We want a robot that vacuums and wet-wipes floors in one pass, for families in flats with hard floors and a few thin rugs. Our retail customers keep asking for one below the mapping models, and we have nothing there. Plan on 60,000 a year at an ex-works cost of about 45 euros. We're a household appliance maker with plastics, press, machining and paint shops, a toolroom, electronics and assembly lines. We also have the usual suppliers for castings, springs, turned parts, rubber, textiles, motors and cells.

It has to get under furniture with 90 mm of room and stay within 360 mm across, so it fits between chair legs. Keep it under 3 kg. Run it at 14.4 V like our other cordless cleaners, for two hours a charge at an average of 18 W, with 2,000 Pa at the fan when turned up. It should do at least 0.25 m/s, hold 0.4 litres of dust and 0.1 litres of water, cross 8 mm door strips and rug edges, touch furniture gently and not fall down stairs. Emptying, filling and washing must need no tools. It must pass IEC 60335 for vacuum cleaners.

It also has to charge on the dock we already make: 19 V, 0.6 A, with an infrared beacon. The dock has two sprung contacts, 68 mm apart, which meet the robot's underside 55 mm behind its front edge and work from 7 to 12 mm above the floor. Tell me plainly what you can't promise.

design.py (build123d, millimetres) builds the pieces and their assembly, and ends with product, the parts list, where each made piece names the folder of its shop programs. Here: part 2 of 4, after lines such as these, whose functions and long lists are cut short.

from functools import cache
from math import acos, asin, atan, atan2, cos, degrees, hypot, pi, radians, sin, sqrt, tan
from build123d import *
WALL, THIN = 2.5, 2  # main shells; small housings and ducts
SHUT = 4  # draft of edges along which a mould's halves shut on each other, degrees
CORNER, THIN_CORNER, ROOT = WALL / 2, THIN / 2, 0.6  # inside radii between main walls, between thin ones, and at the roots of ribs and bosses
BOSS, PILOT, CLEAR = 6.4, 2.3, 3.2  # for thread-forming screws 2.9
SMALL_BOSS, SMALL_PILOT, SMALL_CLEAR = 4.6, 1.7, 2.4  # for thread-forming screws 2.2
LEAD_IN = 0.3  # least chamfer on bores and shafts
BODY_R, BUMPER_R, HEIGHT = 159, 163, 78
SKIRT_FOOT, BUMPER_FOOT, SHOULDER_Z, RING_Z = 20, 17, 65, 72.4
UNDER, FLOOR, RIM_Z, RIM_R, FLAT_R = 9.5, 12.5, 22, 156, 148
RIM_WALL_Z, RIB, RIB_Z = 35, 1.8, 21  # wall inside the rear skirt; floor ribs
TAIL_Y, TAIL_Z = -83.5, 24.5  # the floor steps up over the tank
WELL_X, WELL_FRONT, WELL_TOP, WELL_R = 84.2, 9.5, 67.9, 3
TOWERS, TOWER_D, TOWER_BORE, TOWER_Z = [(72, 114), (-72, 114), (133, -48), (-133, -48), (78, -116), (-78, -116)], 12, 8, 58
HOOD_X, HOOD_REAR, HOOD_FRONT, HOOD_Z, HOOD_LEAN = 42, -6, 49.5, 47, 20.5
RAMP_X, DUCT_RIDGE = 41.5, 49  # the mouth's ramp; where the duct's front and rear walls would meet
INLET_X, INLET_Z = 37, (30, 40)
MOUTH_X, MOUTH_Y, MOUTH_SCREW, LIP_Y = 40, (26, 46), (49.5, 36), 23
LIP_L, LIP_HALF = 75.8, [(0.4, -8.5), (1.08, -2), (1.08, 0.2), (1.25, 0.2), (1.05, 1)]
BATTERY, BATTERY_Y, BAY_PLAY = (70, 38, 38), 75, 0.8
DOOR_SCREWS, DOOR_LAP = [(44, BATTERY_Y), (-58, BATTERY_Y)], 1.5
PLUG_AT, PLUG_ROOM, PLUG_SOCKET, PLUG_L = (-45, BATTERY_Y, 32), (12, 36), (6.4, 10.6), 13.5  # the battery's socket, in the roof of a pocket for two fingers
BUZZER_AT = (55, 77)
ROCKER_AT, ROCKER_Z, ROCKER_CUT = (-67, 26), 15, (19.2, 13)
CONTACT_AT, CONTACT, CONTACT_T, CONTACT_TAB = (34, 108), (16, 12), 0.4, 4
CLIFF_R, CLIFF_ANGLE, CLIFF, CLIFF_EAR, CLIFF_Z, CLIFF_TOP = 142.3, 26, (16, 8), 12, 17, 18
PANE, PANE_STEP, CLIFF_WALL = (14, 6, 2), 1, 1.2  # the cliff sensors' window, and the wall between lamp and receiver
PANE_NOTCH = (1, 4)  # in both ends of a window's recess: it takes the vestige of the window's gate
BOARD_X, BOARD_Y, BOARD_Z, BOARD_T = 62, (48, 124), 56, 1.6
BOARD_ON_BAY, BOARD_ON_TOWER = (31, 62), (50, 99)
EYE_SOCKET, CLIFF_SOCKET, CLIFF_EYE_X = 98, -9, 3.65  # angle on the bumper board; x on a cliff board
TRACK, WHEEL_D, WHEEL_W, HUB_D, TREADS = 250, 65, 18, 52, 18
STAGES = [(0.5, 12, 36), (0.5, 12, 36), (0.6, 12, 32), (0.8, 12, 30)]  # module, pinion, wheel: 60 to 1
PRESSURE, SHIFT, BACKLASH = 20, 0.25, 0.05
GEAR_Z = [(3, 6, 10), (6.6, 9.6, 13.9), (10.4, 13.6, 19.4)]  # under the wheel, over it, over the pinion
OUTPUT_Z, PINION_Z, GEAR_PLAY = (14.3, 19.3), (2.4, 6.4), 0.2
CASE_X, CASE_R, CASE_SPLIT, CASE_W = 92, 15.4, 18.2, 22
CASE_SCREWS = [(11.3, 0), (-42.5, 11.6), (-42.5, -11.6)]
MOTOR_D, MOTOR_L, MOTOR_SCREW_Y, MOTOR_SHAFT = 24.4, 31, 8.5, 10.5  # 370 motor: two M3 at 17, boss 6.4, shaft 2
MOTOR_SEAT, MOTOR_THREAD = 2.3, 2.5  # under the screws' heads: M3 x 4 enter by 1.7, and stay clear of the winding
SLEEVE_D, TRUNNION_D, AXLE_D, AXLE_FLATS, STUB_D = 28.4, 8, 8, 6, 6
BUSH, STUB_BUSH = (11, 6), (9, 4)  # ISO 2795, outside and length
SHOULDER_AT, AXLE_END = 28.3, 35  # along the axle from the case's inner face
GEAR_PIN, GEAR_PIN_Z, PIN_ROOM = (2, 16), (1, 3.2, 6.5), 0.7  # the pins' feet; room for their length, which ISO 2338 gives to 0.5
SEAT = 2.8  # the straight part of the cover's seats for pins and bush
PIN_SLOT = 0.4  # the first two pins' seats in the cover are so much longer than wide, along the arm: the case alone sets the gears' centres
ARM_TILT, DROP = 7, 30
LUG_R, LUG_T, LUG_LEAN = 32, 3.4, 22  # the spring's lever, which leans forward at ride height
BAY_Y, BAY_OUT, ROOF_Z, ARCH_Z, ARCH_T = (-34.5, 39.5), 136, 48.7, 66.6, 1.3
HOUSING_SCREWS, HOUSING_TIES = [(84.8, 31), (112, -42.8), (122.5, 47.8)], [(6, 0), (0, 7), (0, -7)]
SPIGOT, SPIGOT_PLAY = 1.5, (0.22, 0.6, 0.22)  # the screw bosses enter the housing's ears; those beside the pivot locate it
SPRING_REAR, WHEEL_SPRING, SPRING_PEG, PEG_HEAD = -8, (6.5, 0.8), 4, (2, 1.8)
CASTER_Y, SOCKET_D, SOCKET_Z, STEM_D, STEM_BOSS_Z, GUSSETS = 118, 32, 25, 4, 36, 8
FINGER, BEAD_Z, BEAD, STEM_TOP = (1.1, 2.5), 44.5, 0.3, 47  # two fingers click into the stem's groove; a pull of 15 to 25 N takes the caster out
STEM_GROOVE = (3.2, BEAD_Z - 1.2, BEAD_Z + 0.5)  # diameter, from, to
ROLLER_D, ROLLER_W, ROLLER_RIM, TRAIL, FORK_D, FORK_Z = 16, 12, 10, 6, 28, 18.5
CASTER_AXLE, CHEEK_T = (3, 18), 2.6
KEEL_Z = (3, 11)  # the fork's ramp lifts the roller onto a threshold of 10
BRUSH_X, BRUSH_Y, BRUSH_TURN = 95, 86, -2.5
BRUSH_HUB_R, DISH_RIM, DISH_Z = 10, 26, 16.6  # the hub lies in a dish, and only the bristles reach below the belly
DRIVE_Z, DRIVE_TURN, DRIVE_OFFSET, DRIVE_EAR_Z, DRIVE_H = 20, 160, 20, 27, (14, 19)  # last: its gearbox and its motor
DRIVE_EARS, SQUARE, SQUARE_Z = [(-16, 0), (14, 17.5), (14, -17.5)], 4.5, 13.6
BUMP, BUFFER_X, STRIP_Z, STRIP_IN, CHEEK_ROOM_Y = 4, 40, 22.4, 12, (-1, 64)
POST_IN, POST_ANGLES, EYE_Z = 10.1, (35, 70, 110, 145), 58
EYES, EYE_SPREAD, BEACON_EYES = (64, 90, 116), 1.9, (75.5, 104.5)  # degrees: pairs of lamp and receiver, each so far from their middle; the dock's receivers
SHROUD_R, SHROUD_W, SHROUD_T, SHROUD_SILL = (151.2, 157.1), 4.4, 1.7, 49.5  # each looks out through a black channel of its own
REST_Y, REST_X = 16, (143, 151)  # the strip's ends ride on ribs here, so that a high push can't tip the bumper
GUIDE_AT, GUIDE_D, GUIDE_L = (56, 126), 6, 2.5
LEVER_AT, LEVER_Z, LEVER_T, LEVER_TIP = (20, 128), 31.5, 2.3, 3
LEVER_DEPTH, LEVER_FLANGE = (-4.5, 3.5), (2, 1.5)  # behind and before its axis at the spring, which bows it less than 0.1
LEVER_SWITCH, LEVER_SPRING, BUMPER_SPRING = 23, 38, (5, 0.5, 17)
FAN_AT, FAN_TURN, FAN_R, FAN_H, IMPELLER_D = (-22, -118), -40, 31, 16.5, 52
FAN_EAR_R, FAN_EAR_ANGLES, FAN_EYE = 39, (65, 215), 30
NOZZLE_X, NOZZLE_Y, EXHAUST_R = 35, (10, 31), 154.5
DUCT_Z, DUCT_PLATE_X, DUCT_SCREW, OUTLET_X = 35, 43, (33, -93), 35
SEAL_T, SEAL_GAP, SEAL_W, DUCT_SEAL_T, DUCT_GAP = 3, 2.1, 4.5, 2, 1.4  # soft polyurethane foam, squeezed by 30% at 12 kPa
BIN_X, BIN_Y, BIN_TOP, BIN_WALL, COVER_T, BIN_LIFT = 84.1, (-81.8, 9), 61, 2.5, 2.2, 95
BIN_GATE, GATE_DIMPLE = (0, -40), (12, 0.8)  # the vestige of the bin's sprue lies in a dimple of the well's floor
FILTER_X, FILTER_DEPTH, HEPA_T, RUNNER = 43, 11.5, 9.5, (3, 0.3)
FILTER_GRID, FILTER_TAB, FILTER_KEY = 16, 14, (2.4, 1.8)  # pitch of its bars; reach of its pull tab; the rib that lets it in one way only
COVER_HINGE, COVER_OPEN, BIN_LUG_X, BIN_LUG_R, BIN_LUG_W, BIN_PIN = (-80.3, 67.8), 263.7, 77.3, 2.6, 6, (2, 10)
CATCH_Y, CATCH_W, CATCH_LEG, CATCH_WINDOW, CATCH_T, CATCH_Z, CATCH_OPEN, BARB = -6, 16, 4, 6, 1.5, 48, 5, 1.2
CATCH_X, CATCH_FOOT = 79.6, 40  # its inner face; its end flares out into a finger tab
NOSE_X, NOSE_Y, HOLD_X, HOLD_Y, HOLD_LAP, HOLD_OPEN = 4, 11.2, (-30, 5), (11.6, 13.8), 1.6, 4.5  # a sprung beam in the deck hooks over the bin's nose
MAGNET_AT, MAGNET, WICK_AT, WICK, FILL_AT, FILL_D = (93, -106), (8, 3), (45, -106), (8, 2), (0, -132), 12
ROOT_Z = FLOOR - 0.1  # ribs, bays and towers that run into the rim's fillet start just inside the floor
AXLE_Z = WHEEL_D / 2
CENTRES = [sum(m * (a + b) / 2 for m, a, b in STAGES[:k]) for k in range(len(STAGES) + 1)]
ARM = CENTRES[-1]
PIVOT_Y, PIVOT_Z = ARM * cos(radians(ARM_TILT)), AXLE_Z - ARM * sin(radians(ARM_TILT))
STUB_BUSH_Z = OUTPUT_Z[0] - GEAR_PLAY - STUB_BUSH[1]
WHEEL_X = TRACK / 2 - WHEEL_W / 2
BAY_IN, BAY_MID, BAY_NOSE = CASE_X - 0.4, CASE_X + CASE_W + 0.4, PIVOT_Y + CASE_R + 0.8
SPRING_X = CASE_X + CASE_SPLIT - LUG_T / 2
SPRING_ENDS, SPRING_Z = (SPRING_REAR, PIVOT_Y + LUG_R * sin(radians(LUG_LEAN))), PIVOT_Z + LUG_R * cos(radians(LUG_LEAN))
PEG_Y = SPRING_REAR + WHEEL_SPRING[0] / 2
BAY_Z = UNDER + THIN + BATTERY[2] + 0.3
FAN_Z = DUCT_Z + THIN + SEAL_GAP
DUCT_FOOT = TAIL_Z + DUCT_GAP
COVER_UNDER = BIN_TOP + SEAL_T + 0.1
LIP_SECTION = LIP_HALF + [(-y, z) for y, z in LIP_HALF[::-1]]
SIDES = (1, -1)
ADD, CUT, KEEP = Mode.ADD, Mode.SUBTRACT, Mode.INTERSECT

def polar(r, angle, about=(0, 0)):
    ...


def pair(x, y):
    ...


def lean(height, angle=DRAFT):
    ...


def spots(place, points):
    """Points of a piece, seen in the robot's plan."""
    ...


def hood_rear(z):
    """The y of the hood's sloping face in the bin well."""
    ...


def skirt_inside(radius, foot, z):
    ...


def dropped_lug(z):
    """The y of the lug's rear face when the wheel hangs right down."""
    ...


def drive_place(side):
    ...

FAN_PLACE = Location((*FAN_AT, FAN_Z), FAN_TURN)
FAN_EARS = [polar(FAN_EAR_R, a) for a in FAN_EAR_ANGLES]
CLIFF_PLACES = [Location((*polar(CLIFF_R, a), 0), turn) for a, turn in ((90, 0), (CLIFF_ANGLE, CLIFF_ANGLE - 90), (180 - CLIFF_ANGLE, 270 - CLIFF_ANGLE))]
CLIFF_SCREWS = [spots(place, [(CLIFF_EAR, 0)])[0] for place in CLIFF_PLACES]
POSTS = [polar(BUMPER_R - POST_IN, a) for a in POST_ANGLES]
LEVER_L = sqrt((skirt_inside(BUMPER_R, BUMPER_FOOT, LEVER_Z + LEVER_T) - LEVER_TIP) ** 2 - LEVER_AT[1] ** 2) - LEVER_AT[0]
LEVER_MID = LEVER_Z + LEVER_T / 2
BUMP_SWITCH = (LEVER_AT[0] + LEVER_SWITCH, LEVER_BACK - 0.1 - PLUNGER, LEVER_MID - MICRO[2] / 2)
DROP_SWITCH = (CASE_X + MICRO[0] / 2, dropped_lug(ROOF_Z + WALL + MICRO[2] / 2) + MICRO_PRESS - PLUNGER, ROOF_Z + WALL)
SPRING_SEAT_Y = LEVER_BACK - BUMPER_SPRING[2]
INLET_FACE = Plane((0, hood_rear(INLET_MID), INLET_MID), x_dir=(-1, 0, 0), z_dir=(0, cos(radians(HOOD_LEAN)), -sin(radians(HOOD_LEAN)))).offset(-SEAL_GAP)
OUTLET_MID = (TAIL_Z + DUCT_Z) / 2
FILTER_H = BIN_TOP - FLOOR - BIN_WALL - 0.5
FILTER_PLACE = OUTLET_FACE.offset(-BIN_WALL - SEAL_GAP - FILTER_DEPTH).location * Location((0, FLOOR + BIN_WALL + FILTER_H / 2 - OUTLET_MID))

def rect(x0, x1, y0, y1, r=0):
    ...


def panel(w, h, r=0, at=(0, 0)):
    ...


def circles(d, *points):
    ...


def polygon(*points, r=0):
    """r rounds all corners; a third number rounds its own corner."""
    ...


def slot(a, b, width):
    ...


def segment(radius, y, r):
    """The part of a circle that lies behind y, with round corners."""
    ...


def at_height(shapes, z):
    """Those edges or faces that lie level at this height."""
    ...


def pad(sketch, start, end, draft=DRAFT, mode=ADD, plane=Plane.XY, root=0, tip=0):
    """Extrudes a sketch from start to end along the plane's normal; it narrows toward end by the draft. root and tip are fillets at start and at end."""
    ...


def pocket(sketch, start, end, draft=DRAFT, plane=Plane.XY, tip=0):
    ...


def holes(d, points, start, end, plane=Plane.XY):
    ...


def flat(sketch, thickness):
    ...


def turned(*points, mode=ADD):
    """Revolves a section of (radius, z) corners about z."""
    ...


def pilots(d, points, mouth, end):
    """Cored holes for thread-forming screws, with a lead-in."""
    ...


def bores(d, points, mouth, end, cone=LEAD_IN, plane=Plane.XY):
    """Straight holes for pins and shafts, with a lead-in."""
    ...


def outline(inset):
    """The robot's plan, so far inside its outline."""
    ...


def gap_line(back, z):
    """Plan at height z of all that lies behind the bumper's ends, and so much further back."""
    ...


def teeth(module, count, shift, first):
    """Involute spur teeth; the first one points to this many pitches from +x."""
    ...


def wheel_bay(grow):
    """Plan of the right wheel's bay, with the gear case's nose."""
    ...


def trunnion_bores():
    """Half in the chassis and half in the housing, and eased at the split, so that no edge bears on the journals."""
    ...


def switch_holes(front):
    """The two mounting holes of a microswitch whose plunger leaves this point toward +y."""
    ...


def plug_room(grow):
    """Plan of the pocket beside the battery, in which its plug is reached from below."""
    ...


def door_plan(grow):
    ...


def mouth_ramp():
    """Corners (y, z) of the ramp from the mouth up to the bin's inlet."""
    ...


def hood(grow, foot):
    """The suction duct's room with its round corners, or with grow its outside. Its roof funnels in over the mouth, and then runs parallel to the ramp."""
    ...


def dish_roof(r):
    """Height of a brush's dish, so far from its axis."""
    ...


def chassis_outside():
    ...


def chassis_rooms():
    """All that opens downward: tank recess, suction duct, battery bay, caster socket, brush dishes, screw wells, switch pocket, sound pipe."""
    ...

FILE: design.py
def chassis_side():
    """What stands on the right half of the floor: wheel bay, brush seat, and the bumper's posts."""
    ears = spots(drive_place(1), DRIVE_EARS)
    seat_x, seat_d = LEVER_AT[0] + LEVER_SPRING, BUMPER_SPRING[0]
    with BuildPart() as dish:
        with Locations((BRUSH_X, BRUSH_Y)):
            turned((0, ROOT_Z), (DISH_RIM + 0.2, ROOT_Z), (BRUSH_HUB_R + 1.2, DISH_Z + FLOOR - UNDER), (0, DISH_Z + FLOOR - UNDER))
        pad(circles(2 * (FLAT_R + 2.5)), ROOT_Z, DRIVE_Z, 1, KEEP)
    with BuildPart() as body:
        pad(wheel_bay(WALL + 0.3), ROOT_Z, PIVOT_Z, root=CORNER)
        pad(rect(WELL_X + 2, BAY_IN - 1, BAY_Y[0] - WALL, WELL_FRONT + WALL), FLOOR, PIVOT_Z)
        # Ribs that tie well, bays and rim together; the bumper's end rides on the last
        with BuildSketch() as grid:
            add([slot((WELL_X + 2, -52), (126, -52), RIB), slot((WELL_X + 2, -68), (130, -68), RIB), slot((104, BAY_Y[0] - 8), (104, TAIL_Y - 1), RIB)])
            fillet(grid.vertices().sort_by_distance((104, -60, 0))[:8], THIN_CORNER)
        pad(grid.sketch, FLOOR, RIB_Z, 1, root=ROOT)
        for a, b, top in (((BAY_OUT + 1, -16), (FLAT_R, -16), RIB_Z), ((HOOD_X + 2, 37), (BAY_IN - 1, 37), RIB_Z - 2), ((BATTERY[0] / 2 + 2, 68.5), (BAY_IN - 1, 68.5), RIB_Z - 2),
                          ((10, BATTERY_Y + 21), (10, CASTER_Y - 13), SOCKET_Z + THIN), ((BAY_OUT + 1, REST_Y), (FLAT_R, REST_Y), STRIP_Z - 0.1)):
            pad(slot(a, b, RIB), ROOT_Z, top, 1, root=ROOT)
        pad(circles(BOSS + 0.3, *HOUSING_SCREWS), FLOOR, PIVOT_Z - 1, root=THIN_CORNER)
        pad(circles(BOSS, *HOUSING_SCREWS), PIVOT_Z - 1, PIVOT_Z + SPIGOT, 0)
        for (x, y), (dx, dy) in zip(HOUSING_SCREWS, HOUSING_TIES):
            pad(slot((x, y), (x + dx, y + dy), RIB), FLOOR, PIVOT_Z - 2)
        add(dish.part)
        pad(circles(28, (BRUSH_X, BRUSH_Y)), FLOOR, DRIVE_Z, 2)
        pad(circles(BOSS, *ears), FLOOR, DRIVE_EAR_Z)
        pad(circles(GUIDE_D + 3, GUIDE_AT), FLOOR, STRIP_Z - 0.2, root=CORNER)
        pad(circles(GUIDE_D + 3, LEVER_AT), FLOOR, LEVER_Z - 0.1, root=THIN_CORNER)
        pad(slot(LEVER_AT, (0, CASTER_Y), 7), FLOOR, SOCKET_Z + THIN)  # ties the pivot to the caster's socket
        peg, screw = switch_holes(BUMP_SWITCH)
        pad(circles(4, peg, screw), FLOOR, BUMP_SWITCH[2], root=THIN_CORNER)
        pad(circles(1.9, peg), BUMP_SWITCH[2], BUMP_SWITCH[2] + 4, 0)
        pilots(1.5, [screw], BUMP_SWITCH[2], BUMP_SWITCH[2] - 5.2)
        # Cradle for the bumper spring's rear end
        pad(rect(seat_x - 4.6, seat_x + 4.6, SPRING_SEAT_Y - THIN, SPRING_SEAT_Y + 3.5), FLOOR, LEVER_MID + 4, root=THIN_CORNER)
        pocket(rect(seat_x - seat_d / 2 - 0.3, seat_x + seat_d / 2 + 0.3, SPRING_SEAT_Y - 0.04, SPRING_SEAT_Y + 6), LEVER_MID + 4, FLOOR)
        pad(rect(seat_x - 0.8, seat_x + 0.8, SPRING_SEAT_Y - 1, SPRING_SEAT_Y + 3), FLOOR, LEVER_MID - seat_d / 2 - 0.1)
        pilots(PILOT, HOUSING_SCREWS, PIVOT_Z + SPIGOT, PIVOT_Z - 7)
        for ear, at in zip(DRIVE_EARS, ears):
            pilots(PILOT, [at], DRIVE_EAR_Z, dish_roof(hypot(*ear)) + WALL)
        pilots(PILOT, [GUIDE_AT], STRIP_Z - 0.2, FLOOR)
        pilots(PILOT, [LEVER_AT], LEVER_Z - 0.1, LEVER_Z - 8.5)
    return body.part


def chassis_side_openings():
    with BuildPart() as body:
        pad(wheel_bay(0), PIVOT_Z, UNDER)
        add(trunnion_bores())
        pad(circles(2 * (BRUSH_HUB_R + 1.3), (BRUSH_X, BRUSH_Y)), DRIVE_Z, DISH_Z - 1, 1)
        with Locations(*[(CONTACT_AT[0] + way * (CONTACT[0] / 2 + 0.1), CONTACT_AT[1]) for way in SIDES]):
            pad(panel(1.2, CONTACT_TAB + 0.4), FLOOR, UNDER, 0)
    return body.part


def stem_bore():
    """The caster stem's bore, with a lead-in, up to the beads on the fingers."""
    r = STEM_D / 2
    with BuildPart() as body, Locations((0, CASTER_Y)):
        turned((0, SOCKET_Z), (r + 0.5, SOCKET_Z), (r + 0.1, SOCKET_Z + 0.4), (r + 0.1, BEAD_Z - 1.1), (r - BEAD, BEAD_Z - 0.3), (r - BEAD, BEAD_Z), (0, BEAD_Z))
    return body.part


def finger_flanks():
    """The room between the flanks of the caster's fingers: two quarters of a tube that taper toward their tips, and the waist between them."""
    waist = FINGER[1] / 2
    right = [(waist, -waist), (STEM_D, -STEM_D), (STEM_D, STEM_D), (waist, waist)]
    with BuildPart() as body:
        pad(polygon(*right, *[(-x, -y) for x, y in right]), STEM_BOSS_Z, STEM_TOP, SHUT)
    return body.part


def caster_boss():
    """The stem's boss on the socket's roof, with its gussets and its two fingers."""
    roof, r, rim, thick = SOCKET_Z + THIN, STEM_D / 2, SOCKET_D / 2 + THIN - 0.4, FINGER[0]
    with BuildPart() as fingers:
        turned((0, STEM_BOSS_Z), (r + 0.1 + thick, STEM_BOSS_Z), (r + thick, BEAD_Z + 0.5), (r + 0.2, BEAD_Z + 0.5), (r - BEAD, BEAD_Z), (0, BEAD_Z))
        add(finger_flanks(), mode=KEEP)
    with BuildPart() as body:
        with PolarLocations(0, GUSSETS):
            pad(rect(r, rim + 1, -RIB / 2, RIB / 2), roof, STEM_BOSS_Z)
        turned((0, roof), (rim, roof), (rim - 0.1, roof + 1), (r + 2, STEM_BOSS_Z - 0.5), (0, STEM_BOSS_Z - 0.5), mode=KEEP)
        pad(circles(STEM_D + 5), roof, STEM_BOSS_Z, 1)
        add(fingers.part)
    return body.part


def cheek_rooms():
    """The bumper's ends swing in over the rim here."""
    with BuildPart() as body:
        pad(rect(-BUMPER_R, BUMPER_R, *CHEEK_ROOM_Y) - circles(2 * FLAT_R - 0.4), RIM_Z, BUMPER_FOOT - 0.6, SHUT)
    return body.part


def make_chassis():
    fan_screws, ramp = spots(FAN_PLACE, FAN_EARS) + [DUCT_SCREW], RIM_R - FLAT_R
    well = lambda g: rect(-WELL_X - g, WELL_X + g, TAIL_Y - g, WELL_FRONT + g, WELL_R + g / 2)
    with BuildPart() as part:
        add(chassis_outside())
        with BuildPart(mode=CUT):
            turned((0, FLOOR), (FLAT_R - 1, FLOOR, CORNER), (RIM_R - WALL - 0.1, FLOOR + ramp - 1.6, THIN), (RIM_R - WALL, RIM_Z), (0, RIM_Z))
            pad(rect(-BUMPER_R, BUMPER_R, -BUMPER_R, TAIL_Y + 0.1), ROOT_Z, TAIL_Z, mode=CUT, root=THIN_CORNER)
        pad(segment(RIM_R, TAIL_Y - 0.1, 0.5), RIM_Z, TAIL_Z, 0)
        with BuildSketch() as rim_wall:
            Circle(RIM_R - 0.1)
            Circle(RIM_R - WALL, mode=CUT)
            add(rect(-RIM_R, RIM_R, -RIM_R, -10), mode=KEEP)
        pad(rim_wall.sketch, RIM_Z, RIM_WALL_Z, 1.8)
        fillet(at_height(part.edges(), TAIL_Z).sort_by_distance((0, WALL - RIM_R, TAIL_Z))[0], CORNER)
        add(cheek_rooms(), mode=CUT)
        with BuildSketch() as buffer:  # the bumper bottoms on it
            add(circles(2 * skirt_inside(BUMPER_R, BUMPER_FOOT, RIM_Z), (0, -BUMP)))
            Circle(RIM_R - 1.5, mode=CUT)
            add(rect(-BUFFER_X, BUFFER_X, 0, BUMPER_R), mode=KEEP)
        pad(buffer.sketch, RIM_Z, RIM_Z - 3, 0)
        # Bin well, with notches for the fan duct and the bin's catch
        pad(well(WALL + 1.1), FLOOR, WELL_TOP, root=CORNER)
        pocket(well(lean(WELL_TOP - FLOOR)), WELL_TOP, FLOOR, tip=CORNER)
        fillet(at_height(part.edges(), TAIL_Z).sort_by_distance((0, TAIL_Y - WALL - 1, TAIL_Z))[0], CORNER)
        pocket(circles(GATE_DIMPLE[0], BIN_GATE), FLOOR, FLOOR - GATE_DIMPLE[1], 45)
        pocket(panel(2 * (DUCT_PLATE_X + lean(WELL_TOP - TAIL_Z)), 12, at=(0, TAIL_Y)), WELL_TOP, TAIL_Z)
        pocket(rect(HOLD_X[0] - 4.5, HOLD_X[1] + 1.5, WELL_FRONT - 1, WELL_FRONT + 5), WELL_TOP, BIN_TOP - 4.5, 1)
        # Walls round the rooms that open downward
        add(hood(WALL, FLOOR))
        hood_foot = at_height(part.edges(), FLOOR).sort_by_distance((0, HOOD_REAR, FLOOR))[:1]
        fillet(hood_foot + part.edges(Select.NEW), CORNER)
        pad(panel(BATTERY[0] + 2 * (BAY_PLAY + WALL), BATTERY[1] + 2 * (BAY_PLAY + WALL), 4, (0, BATTERY_Y)), FLOOR, BAY_Z + THIN, root=CORNER)
        pad(plug_room(WALL), FLOOR, PLUG_AT[2] + THIN, root=CORNER)
        pad(circles(14.4, *DOOR_SCREWS), FLOOR, UNDER + 6.5, 2)
        pad(circles(12.4, *pair(*MOUTH_SCREW)), FLOOR, UNDER + 4, 2)
        pad(circles(10.6, BUZZER_AT), FLOOR, BOARD_Z - 10, root=CORNER)
        pad(circles(SOCKET_D + 2 * THIN, (0, CASTER_Y)), FLOOR, SOCKET_Z + THIN, 1, root=CORNER)
        pad(circles(TOWER_D, *TOWERS[:4]), ROOT_Z, TOWER_Z, 1, root=CORNER)
        pad(circles(TOWER_D, *TOWERS[4:]), TAIL_Z, TOWER_Z, 1, root=CORNER)
        pad(circles(TOWER_D - 1, *pair(*BOARD_ON_TOWER)), FLOOR, BOARD_Z - 7.5, 1, root=CORNER)
        pad(panel(27.4, 21.4, 3, ROCKER_AT), FLOOR, ROCKER_Z + THIN, 2)
        pad(circles(MAGNET[0] + 3.6, *pair(*MAGNET_AT)), TAIL_Z, RIM_Z + MAGNET[1] + 1.8, 2)
        # Bosses
        add(caster_boss().moved(Location((0, CASTER_Y))))
        pad(circles(SMALL_BOSS + 0.4, *DOOR_SCREWS), UNDER + 6.5, UNDER + 12, 1)
        pad(circles(SMALL_BOSS + 0.4, *pair(*MOUTH_SCREW)), UNDER + 4, UNDER + 9.5, 1)
        pad(circles(SMALL_BOSS + 0.4, *CLIFF_SCREWS), FLOOR, CLIFF_Z, 1)
        pad(circles(SMALL_BOSS + 0.6, *pair(*BOARD_ON_BAY)), BAY_Z + THIN, BOARD_Z, 1, root=ROOT)
        pad(circles(SMALL_BOSS + 0.6, *pair(*BOARD_ON_TOWER)), BOARD_Z - 7.5, BOARD_Z, 1)
        pad(circles(BOSS, *fan_screws), TAIL_Z, DUCT_Z, 1, root=ROOT)
        side, openings = chassis_side(), chassis_side_openings()
        add([side, side.mirror(Plane.YZ)])
        add([openings, openings.mirror(Plane.YZ)], mode=CUT)
        add(chassis_rooms(), mode=CUT)
        # Air inlet of the bin, and windows for the battery's socket, the switch and the cliff sensors
        pocket(rect(-INLET_X, INLET_X, *INLET_Z), -HOOD_REAR, 1 - WELL_FRONT, 0, Plane.XZ)
        pocket(panel(PLUG_SOCKET[0] + 0.2, PLUG_SOCKET[1] + 0.2, at=PLUG_AT), PLUG_AT[2] + THIN, PLUG_AT[2], 0)
        pocket(panel(*ROCKER_CUT, at=ROCKER_AT), ROCKER_Z + THIN, ROCKER_Z, 0)
        with Locations(*CLIFF_PLACES):
            pocket(panel(CLIFF[0] + 0.1, CLIFF[1] + 0.1, 1), FLOOR + 0.5, UNDER + PANE_STEP, 1)
            pocket(panel(CLIFF[0] + 2 * PANE_NOTCH[0], PANE_NOTCH[1], 0.5), FLOOR + 0.5, UNDER + PANE_STEP, 1)
            pocket(panel(PANE[0] + 0.1, PANE[1] + 0.1, 0.5), UNDER + PANE_STEP, UNDER, 0)
        # Holes
        add(stem_bore(), mode=CUT)
        holes(CLEAR, TOWERS, TOWER_Z - WALL, TOWER_Z)
        pilots(PILOT, fan_screws, DUCT_Z, DUCT_Z - 9)
        pilots(SMALL_PILOT, pair(*BOARD_ON_BAY), BOARD_Z, BOARD_Z - 7)
        pilots(SMALL_PILOT, pair(*BOARD_ON_TOWER), BOARD_Z, BOARD_Z - 7.5)
        pilots(SMALL_PILOT, DOOR_SCREWS, UNDER + 4.5, UNDER + 10.5)
        pilots(SMALL_PILOT, pair(*MOUTH_SCREW), UNDER + THIN, UNDER + 8)
        pilots(SMALL_PILOT, CLIFF_SCREWS, CLIFF_Z, UNDER + 1.5)
    return part.part


def make_battery_door():
    with BuildPart() as part:
        pad(door_plan(-0.2), UNDER, UNDER + THIN, 0)
        pad(circles(9.6, *DOOR_SCREWS), UNDER + THIN, UNDER + 4.5, 2)
        pocket(circles(5.6, *DOOR_SCREWS), UNDER, UNDER + 2.6, 2)
        holes(SMALL_CLEAR, DOOR_SCREWS, UNDER, UNDER + 4.5)
    return part.part


def make_mouth():
    foot = UNDER - THIN
    with BuildPart() as part:
        frame = rect(-MOUTH_SCREW[0] - 5.5, MOUTH_SCREW[0] + 5.5, LIP_Y - 3.5, MOUTH_Y[1] + 6, 4)
        pad(frame, UNDER, UNDER - 1, 0)
        pad(frame, UNDER - 1, foot, 40)
        pad(polygon(*mouth_ramp()), -RAMP_X, RAMP_X, 0, plane=Plane.YZ)
        fillet(part.edges().group_by(Axis.Y)[1], CORNER)  # its tip follows the duct's round corners
        pocket(rect(-MOUTH_X, MOUTH_X, *MOUTH_Y, 4), foot, UNDER, 0)
        pocket(panel(LIP_L - 0.1, 2, at=(0, LIP_Y)), foot, UNDER + 1, 0)
        # Cups that take the screws' heads out of the carpet's way
        pad(circles(8.6, *pair(*MOUTH_SCREW)), UNDER, UNDER + THIN, 2)
        pocket(circles(5.2, *pair(*MOUTH_SCREW)), foot, UNDER, 2)
        holes(SMALL_CLEAR, pair(*MOUTH_SCREW), foot, UNDER + THIN)
    return part.part


def make_mouth_lip():
    """Scraper behind the mouth; its barbed back is squeezed into the groove."""
    with BuildPart() as part:
        pad(polygon(*LIP_SECTION), -LIP_L / 2, LIP_L / 2, 0, plane=Plane.YZ)
    return part.part


def make_charging_plate(folded=True):
    """Its two tabs pass through the floor and are folded over inside."""
    t, half, rise, tip = CONTACT_T, CONTACT[0] / 2, FLOOR - UNDER, 2.5
    straight = rise - t + pi / 2 * 1.5 * t + tip
    with BuildSketch() as section:
        with BuildLine():
            x = half - t / 2
            ends = [(x, rise + t / 2), (x - 1.5 * t - tip, rise + t / 2)] if folded else [(x, straight)]
            FilletPolyline(*[(-a, b) for a, b in ends[::-1]], (-x, -t / 2), (x, -t / 2), *ends, radius=1.5 * t)
        trace(line_width=t)
    with BuildPart() as part:
        pad(section.sketch, -CONTACT_TAB / 2, CONTACT_TAB / 2, 0, plane=Plane.XZ)
        pad(panel(CONTACT[0] - 3, CONTACT[1], 1), -t, 0, 0)
    return part.part


def make_cliff_housing():
    """It holds the window down on the chassis' ledge; its black wall reaches into the window's groove."""
    foot = UNDER + PANE[2]
    with BuildPart() as part:
        pad(panel(*CLIFF, 1), CLIFF_Z, foot, 1)
        pad(rect(-CLIFF[0] / 2, CLIFF_EAR + 3.2, -CLIFF[1] / 2, CLIFF[1] / 2, 1), CLIFF_Z, CLIFF_TOP, 0)
        with Locations(*pair(CLIFF_EYE_X, 0)):  # tubes for lamp and receiver
            pocket(panel(2 * CLIFF_EYE_X - CLIFF_WALL, CLIFF[1] - 2.4, 0.8), CLIFF_TOP, foot)
        pad(panel(CLIFF_WALL, CLIFF[1] - 0.4), foot, UNDER + PANE_STEP + 0.1, 0)
        holes(SMALL_CLEAR, [(CLIFF_EAR, 0)], CLIFF_Z, CLIFF_TOP)
    return part.part


def make_cliff_window():
    """Infrared-clear pane, flush with the belly, where a cloth wipes it."""
    with BuildPart() as part:
        pad(panel(*PANE[:2], 0.5), PANE_STEP, 0, 0)
        pad(panel(CLIFF[0] - 0.2, CLIFF[1] - 0.2, 1), PANE_STEP, PANE[2], 0)
        pocket(panel(CLIFF_WALL + 0.2, CLIFF[1]), PANE[2], PANE_STEP, 0)
    return part.part


# ---------------------------------------------------------------- wheel modules

def case_plan(grow):
    return slot((0, 0), (-ARM, 0), 2 * (CASE_R + grow))

def make_right_gear_case():
    """The arm's inner half: it carries the motor, the gear pins, and the lug for spring, switch and stop."""
    along, pins, screws = 90 - LUG_LEAN + ARM_TILT, [(-c, 0) for c in CENTRES[1:4]], [(0, way * MOTOR_SCREW_Y) for way in SIDES]
    with BuildPart() as part:
        pad(case_plan(0), CASE_SPLIT, 0)
        pad(case_plan(0), CASE_SPLIT, CASE_SPLIT + 1, 0)
        pad(circles(SLEEVE_D), 0, -5, 1, root=0.4)
        pad(slot(polar(CASE_R - 2, along), polar(LUG_R - 2.2, along), LUG_T), CASE_SPLIT, 4)
        pad(polygon(polar(CASE_R - 1, along), polar(CASE_R - 1, along - 38), polar(LUG_R, along)), CASE_SPLIT, CASE_SPLIT - WALL, 0)  # the lug's gusset
        pad(circles(6.4, polar(LUG_R, along)), CASE_SPLIT, CASE_SPLIT - LUG_T)
        pocket(case_plan(-1), CASE_SPLIT + 1, CASE_SPLIT, 0)
        pocket(case_plan(-THIN), CASE_SPLIT, THIN, tip=THIN_CORNER)
        pocket(circles(MOTOR_D + 0.5), -5, 0, 1, tip=ROOT)
        for pin, d, (under, _, _), foot in zip(pins, (4.2, 4.2, 5), GEAR_Z, GEAR_PIN_Z):
            pad(circles(d, pin), THIN, under - GEAR_PLAY, 1, root=ROOT)
            bores(GEAR_PIN[0] - 0.02, [pin], under - GEAR_PLAY, foot)
        pad(circles(6.4, *screws), THIN, MOTOR_SEAT, 0)
        pad(circles(STUB_BUSH[0] + 4, (-ARM, 0)), THIN, OUTPUT_Z[0] - GEAR_PLAY, 1, root=THIN_CORNER)
        pad(circles(SMALL_BOSS + 0.2, *CASE_SCREWS), THIN, CASE_SPLIT)
        pocket(circles(STUB_D + 1.8, (-ARM, 0)), OUTPUT_Z[0], THIN, tip=THIN_CORNER)
        pocket(circles(STUB_BUSH[0], (-ARM, 0)), OUTPUT_Z[0], STUB_BUSH_Z)  # its draft grips the bush, by 0.09 at the foot
        pocket(circles(STUB_BUSH[0] + 1, (-ARM, 0)), OUTPUT_Z[0] - GEAR_PLAY, OUTPUT_Z[0] - 1, 45)
        pilots(SMALL_PILOT, CASE_SCREWS, CASE_SPLIT, CASE_SPLIT - 6)
        pocket(circles(2.7, *CASE_SCREWS), -5, CASE_SPLIT - 9)
        pocket(circles(2.6, pins[2]), 0, GEAR_PIN_Z[2] - 1.5)
        bores(6.5, [(0, 0)], 0, THIN)
        holes(CLEAR, screws, 0, MOTOR_SEAT)
        pocket(circles(3.1, polar(LUG_R, along)), 4, CASE_SPLIT)
    return part.part


def make_left_gear_case():
    with BuildPart() as part:
        add(mirror(make_right_gear_case(), Plane.XZ, mode=Mode.PRIVATE))
    return part.part


def make_gear_cover():
    inside, pins, collar = CASE_W - THIN, [(-c, 0) for c in CENTRES[1:4]], CASE_W - 1 + BUSH[1]
    with BuildPart() as part:
        pad(case_plan(0), CASE_SPLIT + 1, CASE_W, 0)
        pad(case_plan(-1.1), CASE_SPLIT + 1, CASE_SPLIT + LEAD_IN, 0)
        pad(case_plan(-1.1), CASE_SPLIT + LEAD_IN, CASE_SPLIT, 45)
        pocket(case_plan(-THIN - 0.1), CASE_SPLIT, inside, 0)
        with BuildSketch() as cups:
            add(circles(6.8, *CASE_SCREWS))
            add(case_plan(-1.5), mode=KEEP)
        pad(cups.sketch, inside, CASE_SPLIT, 0)
        floors = [foot + GEAR_PIN[1] + PIN_ROOM for foot in GEAR_PIN_Z]
        pad(circles(5, pins[2]), CASE_W, floors[2] + 1.1, 1)
        for (x, y), d, (_, _, top), floor, long in zip(pins, (4.8, 4.8, 5), GEAR_Z, floors, (PIN_SLOT, PIN_SLOT, 0)):
            mouth, seat = top + GEAR_PLAY, lambda more: slot((x - long / 2, y), (x + long / 2, y), GEAR_PIN[0] + more) if long else circles(GEAR_PIN[0] + more, (x, y))
            pad(circles(d, (x, y)), inside, mouth)
            pocket(seat(0.04), mouth, floor, 0)
            pocket(seat(0.3), mouth, floor - SEAT, 1)
            pocket(seat(0.84), mouth, mouth + 0.5, 45)
        pad(circles(5.4), inside, PINION_Z[1] + 0.6)  # the pinion can't creep off past this tube, which takes the shaft's end
        pocket(circles(2.8), PINION_Z[1] + 0.6, inside)
        pad(circles(TRUNNION_D), CASE_W, CASE_W + 3.5)
        pad(circles(BUSH[0] + 3.6, (-ARM, 0)), CASE_W, collar, 1)
        pocket(circles(TRUNNION_D - 4), CASE_W + 3.5, CASE_W, 1)
        pocket(circles(2.2, pins[0]), CASE_W, floors[0] + 1.5)
        bores(BUSH[0] - 0.08, [(-ARM, 0)], collar, collar - BUSH[1], 0.5)
        pocket(circles(BUSH[0] + 0.08, (-ARM, 0)), collar, collar - BUSH[1] + SEAT, 1)
        pocket(circles(AXLE_D + 0.7, (-ARM, 0)), collar - BUSH[1], inside, 2)
        holes(4.6, CASE_SCREWS, inside, CASE_W)
        holes(SMALL_CLEAR, CASE_SCREWS, CASE_SPLIT, inside)
    return part.part


def shaft_flat(grow):
    """The D section of the motor's shaft."""
    return circles(2 + 2 * grow) & rect(-2, 0.6 + grow, -2, 2)


def make_pinion():
    module, count, _ = STAGES[0]
    with BuildPart() as part:
        pad(teeth(module, count, SHIFT, 0), *PINION_Z, 0)
        pocket(shaft_flat(-0.01), *PINION_Z, 0)
        pocket(circles(2 + 2 * LEAD_IN), PINION_Z[0], PINION_Z[0] + 0.8, 45)
    return part.part


def cluster_gear(k):
    """The wheel of stage k with the pinion of the next."""
    (module, _, count), (next_module, next_count, _), (under, middle, top) = STAGES[k], STAGES[k + 1], GEAR_Z[k]
    with BuildPart() as part:
        pad(teeth(module, count, -SHIFT, 0.5), under, middle, 0)
        pad(teeth(next_module, next_count, SHIFT, 0), middle, top, 0)
        bores(GEAR_PIN[0] + 0.15, [(0, 0)], under, top)
        turned((2.4, under), (module * count / 2 - 2.2, under), (module * count / 2 - 2.4, under + 1.2), (2.6, under + 1.2), mode=CUT)
    return part.part


def make_first_gear():
    return cluster_gear(0)


def make_second_gear():
    return cluster_gear(1)


def make_third_gear():
    return cluster_gear(2)


def axle_flats(grow):
    with BuildSketch() as sketch:
        Circle(AXLE_D / 2 - 0.2 + grow)
        Rectangle(AXLE_D + 1, AXLE_FLATS + 2 * grow, mode=KEEP)
    return sketch.sketch


def make_output_gear():
    """The last wheel, in one piece with the axle."""
    (module, _, count), (under, top), stub = STAGES[-1], OUTPUT_Z, STUB_D / 2 - 0.03
    with BuildPart() as part:
        pad(teeth(module, count, -SHIFT, 0.5), under, top, 0)
        turned((4.2, under), (9, under), (8.8, top - THIN), (4.4, top - THIN), mode=CUT)
        turned((0, under), (stub, under), (stub - 0.04, under - 4 + LEAD_IN), (stub - 0.04 - LEAD_IN, under - 4), (0, under - 4))
        pad(circles(AXLE_D + 3), top, CASE_W - THIN - GEAR_PLAY, 0)
        pad(circles(AXLE_D - 0.08), top, SHOULDER_AT)
        pad(axle_flats(0), SHOULDER_AT, AXLE_END - LEAD_IN)
        pad(axle_flats(-0.08), AXLE_END - LEAD_IN, AXLE_END, 45)
        pocket(circles(3.2), under - 4, CASE_W + 0.5)
        pilots(PILOT, [(0, 0)], AXLE_END, CASE_W + 2.5)
    return part.part


def make_wheel_hub():
    r, mid, inset = HUB_D / 2, WHEEL_W / 2, WHEEL_X - CASE_X
    shoulder, web = SHOULDER_AT - inset, AXLE_END - inset
    with BuildPart() as part:
        turned((0, web + THIN), (r - 2.2, web + THIN, THIN_CORNER), (r - 2.1, WHEEL_W), (r - 0.1, WHEEL_W), (r, mid + 1), (r + 1, mid + 1), (r + 1, mid - 1), (r, mid - 1), (r - 0.1, 0), (r - 2.05, 0),
               (r - 2.2, web), (0, web))
        turned((8.1, 1), (9.6, 1), (9.75, web), (7.95, web))  # this ring overlaps the cover's collar and keeps hair out
        pad(circles(12.4), web, shoulder, 1)
        with PolarLocations(0, 6):
            pad(rect(9, r - 1.5, -0.7, 0.7), web, 3, 1)
        fillet(part.edges(Select.NEW).filter_by(lambda e: e.length > THIN) + at_height(part.edges(), web).filter_by(GeomType.CIRCLE), ROOT)
        pocket(axle_flats(0.08), shoulder, web)
        pocket(axle_flats(0.48), shoulder, shoulder + 0.6, 45)
        holes(CLEAR, [(0, 0)], web, web + THIN)
    return part.part


def make_tyre():
    r, mid, base, half = HUB_D / 2, WHEEL_W / 2, WHEEL_D / 2 - 1.7, 0.28 * 360 / TREADS
    with BuildSketch() as blocks:
        for k in range(TREADS):
            at = k * 360 / TREADS
            add(polygon(polar(base - 1, at - half), polar(WHEEL_D / 2 + 1, at - half), polar(WHEEL_D / 2 + 1, at + half), polar(base - 1, at + half)))
        Circle(WHEEL_D / 2, mode=KEEP)
    with BuildPart() as part:
        turned((r - 0.1, 0), (base - 0.1, 0), (base, mid), (base - 0.1, WHEEL_W), (r - 0.1, WHEEL_W), (r, mid + 1), (r + 1, mid + 1), (r + 1, mid - 1), (r, mid - 1))
        pad(blocks.sketch, mid, 0, 0)
        pad(blocks.sketch.rotate(Axis.Z, 180 / TREADS), mid, WHEEL_W, 0)
    return part.part


def housing_body(grow):
    """The room under the wheel housing's roof and arch, or with grow its outside."""
    rear, front = BAY_Y
    with BuildPart() as body:
        pad(rect(rear - grow - 0.01, front + grow + 0.01, -10, ARCH_Z + min(grow, ARCH_T), 24 + min(grow, ARCH_T)), BAY_IN, BODY_R, 0, plane=Plane.YZ)
        pad(rect(BAY_MID - 0.5 - min(grow, THIN), BAY_OUT + grow, rear - grow, front + grow, 1 + grow / 2), PIVOT_Z, HEIGHT, mode=KEEP)
        pad(rect(BAY_IN - grow, BAY_MID + grow, rear - grow, BAY_NOSE + grow, 1 + grow / 2), PIVOT_Z, ROOF_Z + grow)
    return body.part


def under_peg_head():
    """A window in the roof, through which the mould forms the underside of the spring peg's head."""
    (wide, reach), rear, head = PEG_HEAD, PEG_Y - SPRING_PEG / 2, SPRING_Z + 0.7
    flare = lean(head - ROOF_Z, SHUT) + 0.1
    with BuildPart() as body:
        pad(rect(SPRING_X - wide / 2 - flare, SPRING_X + wide / 2 + flare, rear - reach - flare, PEG_Y), ROOF_Z, head, SHUT)
        pad(rect(BAY_IN, BAY_OUT, BAY_Y[0], rear + 0.1), ROOF_Z, head, mode=KEEP)
    return body.part


def make_right_wheel_housing():
    roof, seat, half, cups = ROOF_Z + WALL, SPRING_Z - 0.6, SPRING_PEG / 2, PIVOT_Z + SPIGOT
    with BuildPart() as part:
        add(housing_body(WALL))
        for (x, y), (dx, dy), play in zip(HOUSING_SCREWS, HOUSING_TIES, SPIGOT_PLAY):
            pad(slot((x, y), (x + dx, y + dy), BOSS + 3.6), PIVOT_Z, cups + WALL)
            bores(BOSS + play, [(x, y)], PIVOT_Z, cups, 0.4)
        add(housing_body(0), mode=CUT)
        pad(rect(BAY_IN - 1, BAY_MID - 2, -0.9, 0.9), ROOF_Z, AXLE_Z + CASE_R, 0)  # upper stop
        # The spring's rear hook lies on a pedestal that is tied to the arch, round a short peg with a head
        pad(rect(SPRING_X - 4.5, BAY_MID - 1.5, PEG_Y - half - 0.1, PEG_Y + half + 0.1), roof, seat)
        pad(panel(SPRING_PEG, SPRING_PEG, 1, (SPRING_X, PEG_Y)), seat, SPRING_Z + 2.2, 0)
        pad(rect(SPRING_X - PEG_HEAD[0] / 2, SPRING_X + PEG_HEAD[0] / 2, PEG_Y - half - PEG_HEAD[1], PEG_Y), SPRING_Z + 0.7, SPRING_Z + 2.2, 0)
        add(under_peg_head(), mode=CUT)
        pad(circles(1.9, *switch_holes(DROP_SWITCH)), roof, roof + 4, 0)
        pad(rect(BAY_IN + 5, BAY_IN + 6.6, BAY_Y[0] + 4, 8), roof, BOARD_Z + 7)  # it keeps leads off the spring
        # Slot for the lug; its rear end is the lower stop
        pocket(polygon((dropped_lug(ROOF_Z), ROOF_Z), (BAY_NOSE - 0.5, ROOF_Z), (BAY_NOSE - 0.4, roof), (dropped_lug(roof), roof)), CASE_X + 3.4, CASE_X + CASE_SPLIT + 0.6, 0, Plane.YZ)
        add(trunnion_bores(), mode=CUT)
        holes(CLEAR, HOUSING_SCREWS, cups, cups + WALL)
    return part.part


def make_left_wheel_housing():
    with BuildPart() as part:
        add(mirror(make_right_wheel_housing(), Plane.YZ, mode=Mode.PRIVATE))
    return part.part


def coil(d, wire, length):
    with BuildPart() as part:
        turned((d / 2 - wire, 0), (d / 2, 0), (d / 2, length), (d / 2 - wire, length))
    return part.part


def make_wheel_spring():
    """Extension spring with a hook at each end."""
    (d, wire), length = WHEEL_SPRING, SPRING_ENDS[1] - SPRING_ENDS[0]
    r = (d - wire) / 2
    with BuildPart() as part:
        with BuildLine(Plane.XZ) as hook:
            Line((-r, d), (-r, d / 2))
            TangentArc((-r, d / 2), (r, d / 2), tangent=(0, -1))
        with BuildSketch(Plane.XY.offset(d)), Locations((-r, 0)):
            Circle(wire / 2 - 0.01)
        sweep(path=hook.line)
        mirror(about=Plane.XY.offset(length / 2))
        with Locations((0, 0, 2 * r)):
            add(coil(d, wire, length - 4 * r))
    return part.part


# ---------------------------------------------------------------- caster

def make_caster_fork():
    gap, axle, nose = ROLLER_W / 2 + 0.25, (-TRAIL, ROLLER_D / 2), 3.8
    with BuildSketch() as side_view:
        add(polygon((axle[0] - 4.2, FORK_Z), (axle[0] - 3.9, axle[1]), (axle[0] - 0.6, axle[1] - 3.85), (nose - 3, KEEL_Z[0]), (FORK_D / 2, KEEL_Z[1]), (FORK_D / 2, FORK_Z)))
        add(circles(7.8, axle))
    with BuildSketch() as plan:  # two cheeks, a wall across them, and the keel
        with Locations(*pair(gap + CHEEK_T / 2, 0)):
            Rectangle(CHEEK_T, FORK_D)
        add([rect(-gap, gap, nose, nose + THIN), rect(-1.1, 1.1, nose, FORK_D)])
        Circle(FORK_D / 2 - 0.1, mode=KEEP)
    with BuildPart() as part:
        pad(plan.sketch, FORK_Z, 0)
        pad(side_view.sketch, -FORK_D, FORK_D, 0, KEEP, Plane.YZ)
        pad(circles(FORK_D), FORK_Z, FORK_Z + THIN, 0)
        pad(circles(STEM_D + 4.4), FORK_Z + THIN, SOCKET_Z - 0.5, 1)
        pad(circles(STEM_D + 2.4), SOCKET_Z - 0.5, SOCKET_Z, 1)  # a narrow thrust ring lets it swivel
        bores(STEM_D - 0.05, [(0, 0)], FORK_Z, SOCKET_Z)
        for way in SIDES:
            bores(CASTER_AXLE[0] - 0.08, [axle], way * (gap + CHEEK_T), 0, 0.4, Plane.YZ)
    return part.part


def make_caster_roller():
    """Its rim is narrower than its hub, which leaves room to draw hair out."""
    r, half, rim, bore = ROLLER_D / 2, ROLLER_W / 2, ROLLER_RIM / 2, CASTER_AXLE[0] / 2 + 0.1
    with BuildPart() as part:
        with BuildSketch(Plane.XZ):
            with BuildLine():
                crown = ThreePointArc((r - 1.1, -rim), (r, 0), (r - 1.1, rim))
                side = [(r - 2.7, rim), (r - 2.9, 1), (3.4, 1), (3.2, half), (bore + LEAD_IN, half), (bore, half - LEAD_IN)]
                Polyline(crown @ 1, *side, *[(x, -z) for x, z in side[::-1]], crown @ 0)
            make_face()
        revolve(axis=Axis.Z)
    return part.part


def make_caster_stem():
    """It is knurled under its head, where the fork grips it."""
    r, top, (d, low, high) = STEM_D / 2, STEM_TOP - FORK_Z, STEM_GROOVE
    with BuildPart() as part:
        turned((0, -1.4), (3.2, -1.4), (3.5, -1.1), (3.5, 0), (r, 0), (r, top - 0.9), (r - 0.5, top), (0, top))
        turned((d / 2, low - FORK_Z), (r, low - FORK_Z), (r, high - FORK_Z), (d / 2, high - FORK_Z), mode=CUT)
    return part.part


# ---------------------------------------------------------------- bumper mechanism

def make_bumper_strip():
    """Closes the bumper below, from end to end, and carries its two slotted tabs and the shrouds of its eyes."""
    top, edge = STRIP_Z + THIN, BUMPER_R - skirt_inside(BUMPER_R, BUMPER_FOOT, STRIP_Z + THIN) + 0.3
    x, y = GUIDE_AT
    with BuildSketch() as plan:
        add(outline(edge))
        add(outline(STRIP_IN), mode=CUT)
        add(gap_line(-0.5, STRIP_Z), mode=CUT)
        add(circles(12, *POSTS))
        for side in SIDES:
            add(slot((side * x, y), (side * x, y + 15), 13))
            add(slot((side * x, y + 0.1), (side * x, y + BUMP + 0.4), GUIDE_D + 0.04), mode=CUT)
            add(rect(side * REST_X[0], side * REST_X[1], REST_Y - 3, REST_Y + BUMP + 7, 1.5))
    with BuildPart() as shroud:  # two fins up to the board and close to the window, and a web between them
        for way in SIDES:
            pad(rect(*SHROUD_R, way * SHROUD_W / 2, way * (SHROUD_W / 2 + SHROUD_T)), top, EYE_Z - 0.2, 0.55)
        pad(panel(SHROUD_T, SHROUD_W + SHROUD_T, at=(SHROUD_R[1] - 1.5, 0)), top, SHROUD_SILL, 0.55)
        fillet(shroud.edges(Select.NEW).filter_by(lambda e: e.length > SHROUD_W).group_by(Axis.X)[0], ROOT)
    with BuildPart() as part:
        pad(plan.sketch, STRIP_Z, top, 0)
        add([shroud.part.rotate(Axis.Z, a) for a in (*BEACON_EYES, *[a + way * EYE_SPREAD for a in EYES for way in SIDES])])
        pad(circles(9.4, *POSTS), top, EYE_Z, root=THIN_CORNER)
        pocket(circles(6.6, *POSTS), STRIP_Z, EYE_Z - THIN)
        holes(CLEAR, POSTS, EYE_Z - THIN, EYE_Z)
    return part.part


def make_sleeve():
    """Guides a bumper tab, or is a bumper arm's pivot."""
    with BuildPart() as part:
        turned((CLEAR / 2, 0), (GUIDE_D / 2 - 0.4, 0), (GUIDE_D / 2 - 0.1, 0.3), (GUIDE_D / 2 - 0.1, GUIDE_L), (5.4, GUIDE_L), (5.4, GUIDE_L + 1.2), (CLEAR / 2, GUIDE_L + 1.2))
    return part.part


def make_bumper_arm():
    """An I beam, deepest at the spring. The same piece serves both sides, turned over."""
    half, (back, front), (wide, high) = LEVER_T / 2, LEVER_DEPTH, LEVER_FLANGE
    beam = polygon((2, back), (LEVER_SPRING + 4, back), (LEVER_L, -2), (LEVER_L, 1.5), (LEVER_SPRING + 16, 1.8), (LEVER_SPRING, front), (2, front))
    with BuildSketch() as plan:
        Circle(5.4)
        add([beam, circles(2 * LEVER_TIP, (LEVER_L, 0))])
        add(rect(LEVER_SPRING - 1.4, LEVER_SPRING + 1.4, back - 3, 0, 0.6))  # the spring sits on this tongue
        Circle(GUIDE_D / 2 + 0.03, mode=CUT)
    with BuildSketch() as flanges:
        add(beam)
        add(rect(7, LEVER_L - 4, back, front), mode=KEEP)
        add(polygon((0, back + wide), (LEVER_SPRING + 4, back + wide), (LEVER_SPRING + 19, -1), (LEVER_SPRING + 19, -0.2), (LEVER_SPRING, front - wide), (0, front - wide)), mode=CUT)
    with BuildPart() as part:
        pad(plan.sketch, -half, half, 0)
        for way in SIDES:
            pad(flanges.sketch, way * half, way * (half + high), 0)
    return part.part


def make_bumper_spring():
    return coil(*BUMPER_SPRING)


# ---------------------------------------------------------------- air path

def duct_plan(grow):
    x, (fx, fy) = DUCT_PLATE_X - 0.2, FAN_AT
    with BuildSketch() as sketch:
        add(polygon((x, TAIL_Y - 0.5), (-x, TAIL_Y - 0.5), (-x, TAIL_Y - 7), (fx - 46, fy + 10), (fx - 46, fy - 3), (fx - 24, fy - 22), (fx + 14, fy - 22), (x, TAIL_Y - 18)))
        if grow:
            offset(amount=grow, kind=Kind.INTERSECTION)
    return sketch.sketch


def duct_room():
    with BuildPart() as body:
        pad(duct_plan(-THIN), TAIL_Z, DUCT_Z, tip=THIN_CORNER)
        pad(panel(2 * (OUTLET_X + lean(DUCT_Z - TAIL_Z, SHUT)), 12, at=(0, TAIL_Y)), TAIL_Z, DUCT_Z, SHUT)
    return body.part


def duct_plate():
    return rect(0.1 - DUCT_PLATE_X, DUCT_PLATE_X - 0.1, TAIL_Y - 3.2, TAIL_Y - lean(DUCT_FOOT - FLOOR))


def make_fan_duct():
    """Leads from the bin's outlet to the fan's eye; its front plate closes the well's notch."""
    ears = spots(FAN_PLACE, FAN_EARS)
    with BuildPart() as part:
        pad(duct_plan(0), DUCT_FOOT, DUCT_Z + THIN)
        pad(duct_plate(), DUCT_FOOT, WELL_TOP)
        fillet(at_height(part.edges(Select.NEW), DUCT_Z + THIN).sort_by(SortBy.LENGTH)[-1], THIN_CORNER)
        pad(circles(BOSS + 0.6, *ears), DUCT_Z + THIN, FAN_Z, 2)  # the fan's ears are screwed down on these collars
        add(duct_room(), mode=CUT)
        holes(FAN_EYE, [FAN_AT], DUCT_Z, DUCT_Z + THIN)
        holes(CLEAR, ears + [DUCT_SCREW], DUCT_Z, FAN_Z)
    return part.part


def make_duct_seal():
    """Lies between the duct's walls and the chassis."""
    with BuildSketch() as plan:
        add([duct_plan(0), duct_plate()])
        add([duct_plan(-3.5), panel(2 * OUTLET_X, 10, at=(0, TAIL_Y))], mode=CUT)
    return flat(plan.sketch, DUCT_SEAL_T)


def make_fan_seal():
    return flat(circles(FAN_EYE + 12) - circles(FAN_EYE), SEAL_T)


def exhaust_body(grow):
    """The exhaust horn's passage, or with grow its outside; it flares from the fan's nozzle."""
    with BuildPart() as body:
        for x, wide, high, r in ((NOZZLE_X - 4, 0.1, 0.1, 0.3), (NOZZLE_X, 0.15, 0.15, 0.4), (NOZZLE_X + 50, 4, 0.65, 3)):
            with BuildSketch(Plane.YZ.offset(x)):
                add(rect(NOZZLE_Y[0] - wide - grow, NOZZLE_Y[1] + wide + grow, -high - grow, FAN_H + high + grow, r + grow))
        loft(ruled=True)
    return body.part


def exhaust_limit(high=HEIGHT):
    """The skirt's inside, seen from the fan."""
    with BuildPart() as body, Locations(FAN_PLACE.inverse()):
        pad(circles(2 * EXHAUST_R), 0, high, 0)
    return body.part


def make_exhaust_duct():
    with BuildPart() as part:
        add(exhaust_body(1.5))
        add(exhaust_body(0), mode=CUT)
        add(exhaust_limit(), mode=KEEP)
    return part.part


# ---------------------------------------------------------------- bin

def bin_plan(inset):
    """The bin's rim; it is drawn in at the hinge lugs and the catches, so that both lie outside the seal."""
    x, lug_x, lug_y = BIN_X - inset, BIN_LUG_X - 0.6 - inset, COVER_HINGE[0] + BIN_LUG_R + 1 + inset
    narrow, step = CATCH_X - 0.5 - inset, CATCH_Y - CATCH_W / 2 - 2 - inset * tan(radians(22.5))
    right = [(lug_x, BIN_Y[0] + inset), (lug_x, lug_y), (x, lug_y), (x, step - (x - narrow)), (narrow, step), (narrow, BIN_Y[1] - inset)]
    return polygon(*right, *[(-a, b) for a, b in right[::-1]], r=2)


@cache
def bin_body(inset):
    """The bin's outside, or with inset its room; the front is drawn in over the suction hood."""
    face = lambda z: hood_rear(z) - (SEAL_GAP + inset) / cos(radians(HOOD_LEAN))
    with BuildPart() as wedge:
        pad(polygon((face(0), 0), (40, 0), (40, HEIGHT), (face(HEIGHT), HEIGHT)), -BIN_X, BIN_X, 0, plane=Plane.YZ)
        pad(panel(2 * (HOOD_X + WALL + 0.8 + inset), BODY_R), FLOOR, HEIGHT, mode=KEEP)
    with BuildPart() as body:
        pad(bin_plan(inset), BIN_TOP, FLOOR + inset)
        add(wedge.part, mode=CUT)
        fillet(body.edges(Select.NEW).filter_by(lambda e: e.bounding_box().size.Z > BIN_WALL) + body.edges().filter_by(lambda e: e.length > BIN_WALL and 0.3 < abs((e % 0).Y) < 0.4), 2)
        fillet(at_height(body.edges(), FLOOR + inset), CORNER)
    return body.part


def hinge_eye(foot):
    """Side view of a lug of the cover's hinge, down to this height."""
    (y, z), r = COVER_HINGE, BIN_LUG_R
    return circles(2 * r, COVER_HINGE) + rect(BIN_Y[0], y + r, foot, z)


def make_bin():
    floor, outer = FLOOR + BIN_WALL, BIN_LUG_X + BIN_LUG_W
    filter_y = lambda z: (FILTER_PLACE * Location((0, -FILTER_H / 2, z))).position.Y
    front, key = filter_y(-RUNNER[1]) + 0.02, filter_y(FILTER_DEPTH - FILTER_KEY[1]) + 0.4
    x, wall, tip = FILTER_X + 0.15, CATCH_X - 1, CATCH_X + BARB
    with BuildPart() as side:
        pad(hinge_eye(BIN_TOP), BIN_LUG_X, outer, 0, plane=Plane.YZ)
        pad(rect(BIN_LUG_X - 1.4, outer, BIN_Y[0], COVER_HINGE[0] + BIN_LUG_R + 1.6), BIN_TOP, BIN_TOP - 3, 0)
        bores(BIN_PIN[0] + 0.2, [COVER_HINGE], outer, BIN_LUG_X, plane=Plane.YZ)
        # Barb for the cover's catch, and the guide that wedges the filter against its seal
        pad(polygon((wall, CATCH_Z), (tip, CATCH_Z), (tip, CATCH_Z + 0.6), (wall, CATCH_Z + 4)), -CATCH_Y - 3, -CATCH_Y + 3, 0, plane=Plane.XZ)
        pad(polygon((x, BIN_Y[0] + 1.2), (x + 2.3, BIN_Y[0] + 1.2), (x + 2.3, front + 2.3), (x - RUNNER[0], front + 2.3), (x - RUNNER[0], front), (x, front)), floor, BIN_TOP - 2.5)
    with BuildPart() as guides:  # only the right one has a groove for the filter's key
        add([side.part, side.part.mirror(Plane.YZ)])
        pad(rect(x, x + FILTER_KEY[0] + 2.5, BIN_Y[0] + 1.2, key + 2.3), floor, BIN_TOP - 2.5)
        pocket(rect(x - 1, x + FILTER_KEY[0] + 0.7, BIN_Y[0], key + 0.5), BIN_TOP, floor)
    with BuildPart() as part:
        add(bin_body(0))
        pad(polygon((BIN_Y[1] - 1, BIN_TOP), (NOSE_Y, BIN_TOP), (NOSE_Y, BIN_TOP - 1), (BIN_Y[1] - 1, BIN_TOP - 4.2)), -NOSE_X, NOSE_X, 0, plane=Plane.YZ)  # the deck's catch holds this nose down
        add(bin_body(BIN_WALL), mode=CUT)
        add(guides.part)
        feet = part.edges(Select.NEW).filter_by(lambda e: e.length > FILTER_DEPTH and e.center().Y < BIN_Y[0] + 2 * BIN_WALL).sort_by(Axis.X)
        fillet([feet[0], feet[-1]], THIN_CORNER)
        pocket(panel(2 * INLET_X, INLET_Z[1] - INLET_Z[0], 3, (0, INLET_FACE.origin.Z)), 20, -20, 0, Plane.XZ)
        pocket(panel(2 * OUTLET_X, DUCT_Z - TAIL_Z, 3, (0, OUTLET_MID)), -BIN_Y[0] + 1, -BIN_Y[0] - 4, 0, Plane.XZ)
    return part.part


def catch_face(out):
    """Corners (x, z) of the inner face of the cover's catch, down to its flared tab, or of a line so much further out."""
    knee = CATCH_Z - 3
    return [(CATCH_X + out, COVER_UNDER), (CATCH_X + out + lean(COVER_UNDER - knee), knee), (BIN_X - CATCH_T + out, CATCH_FOOT)]
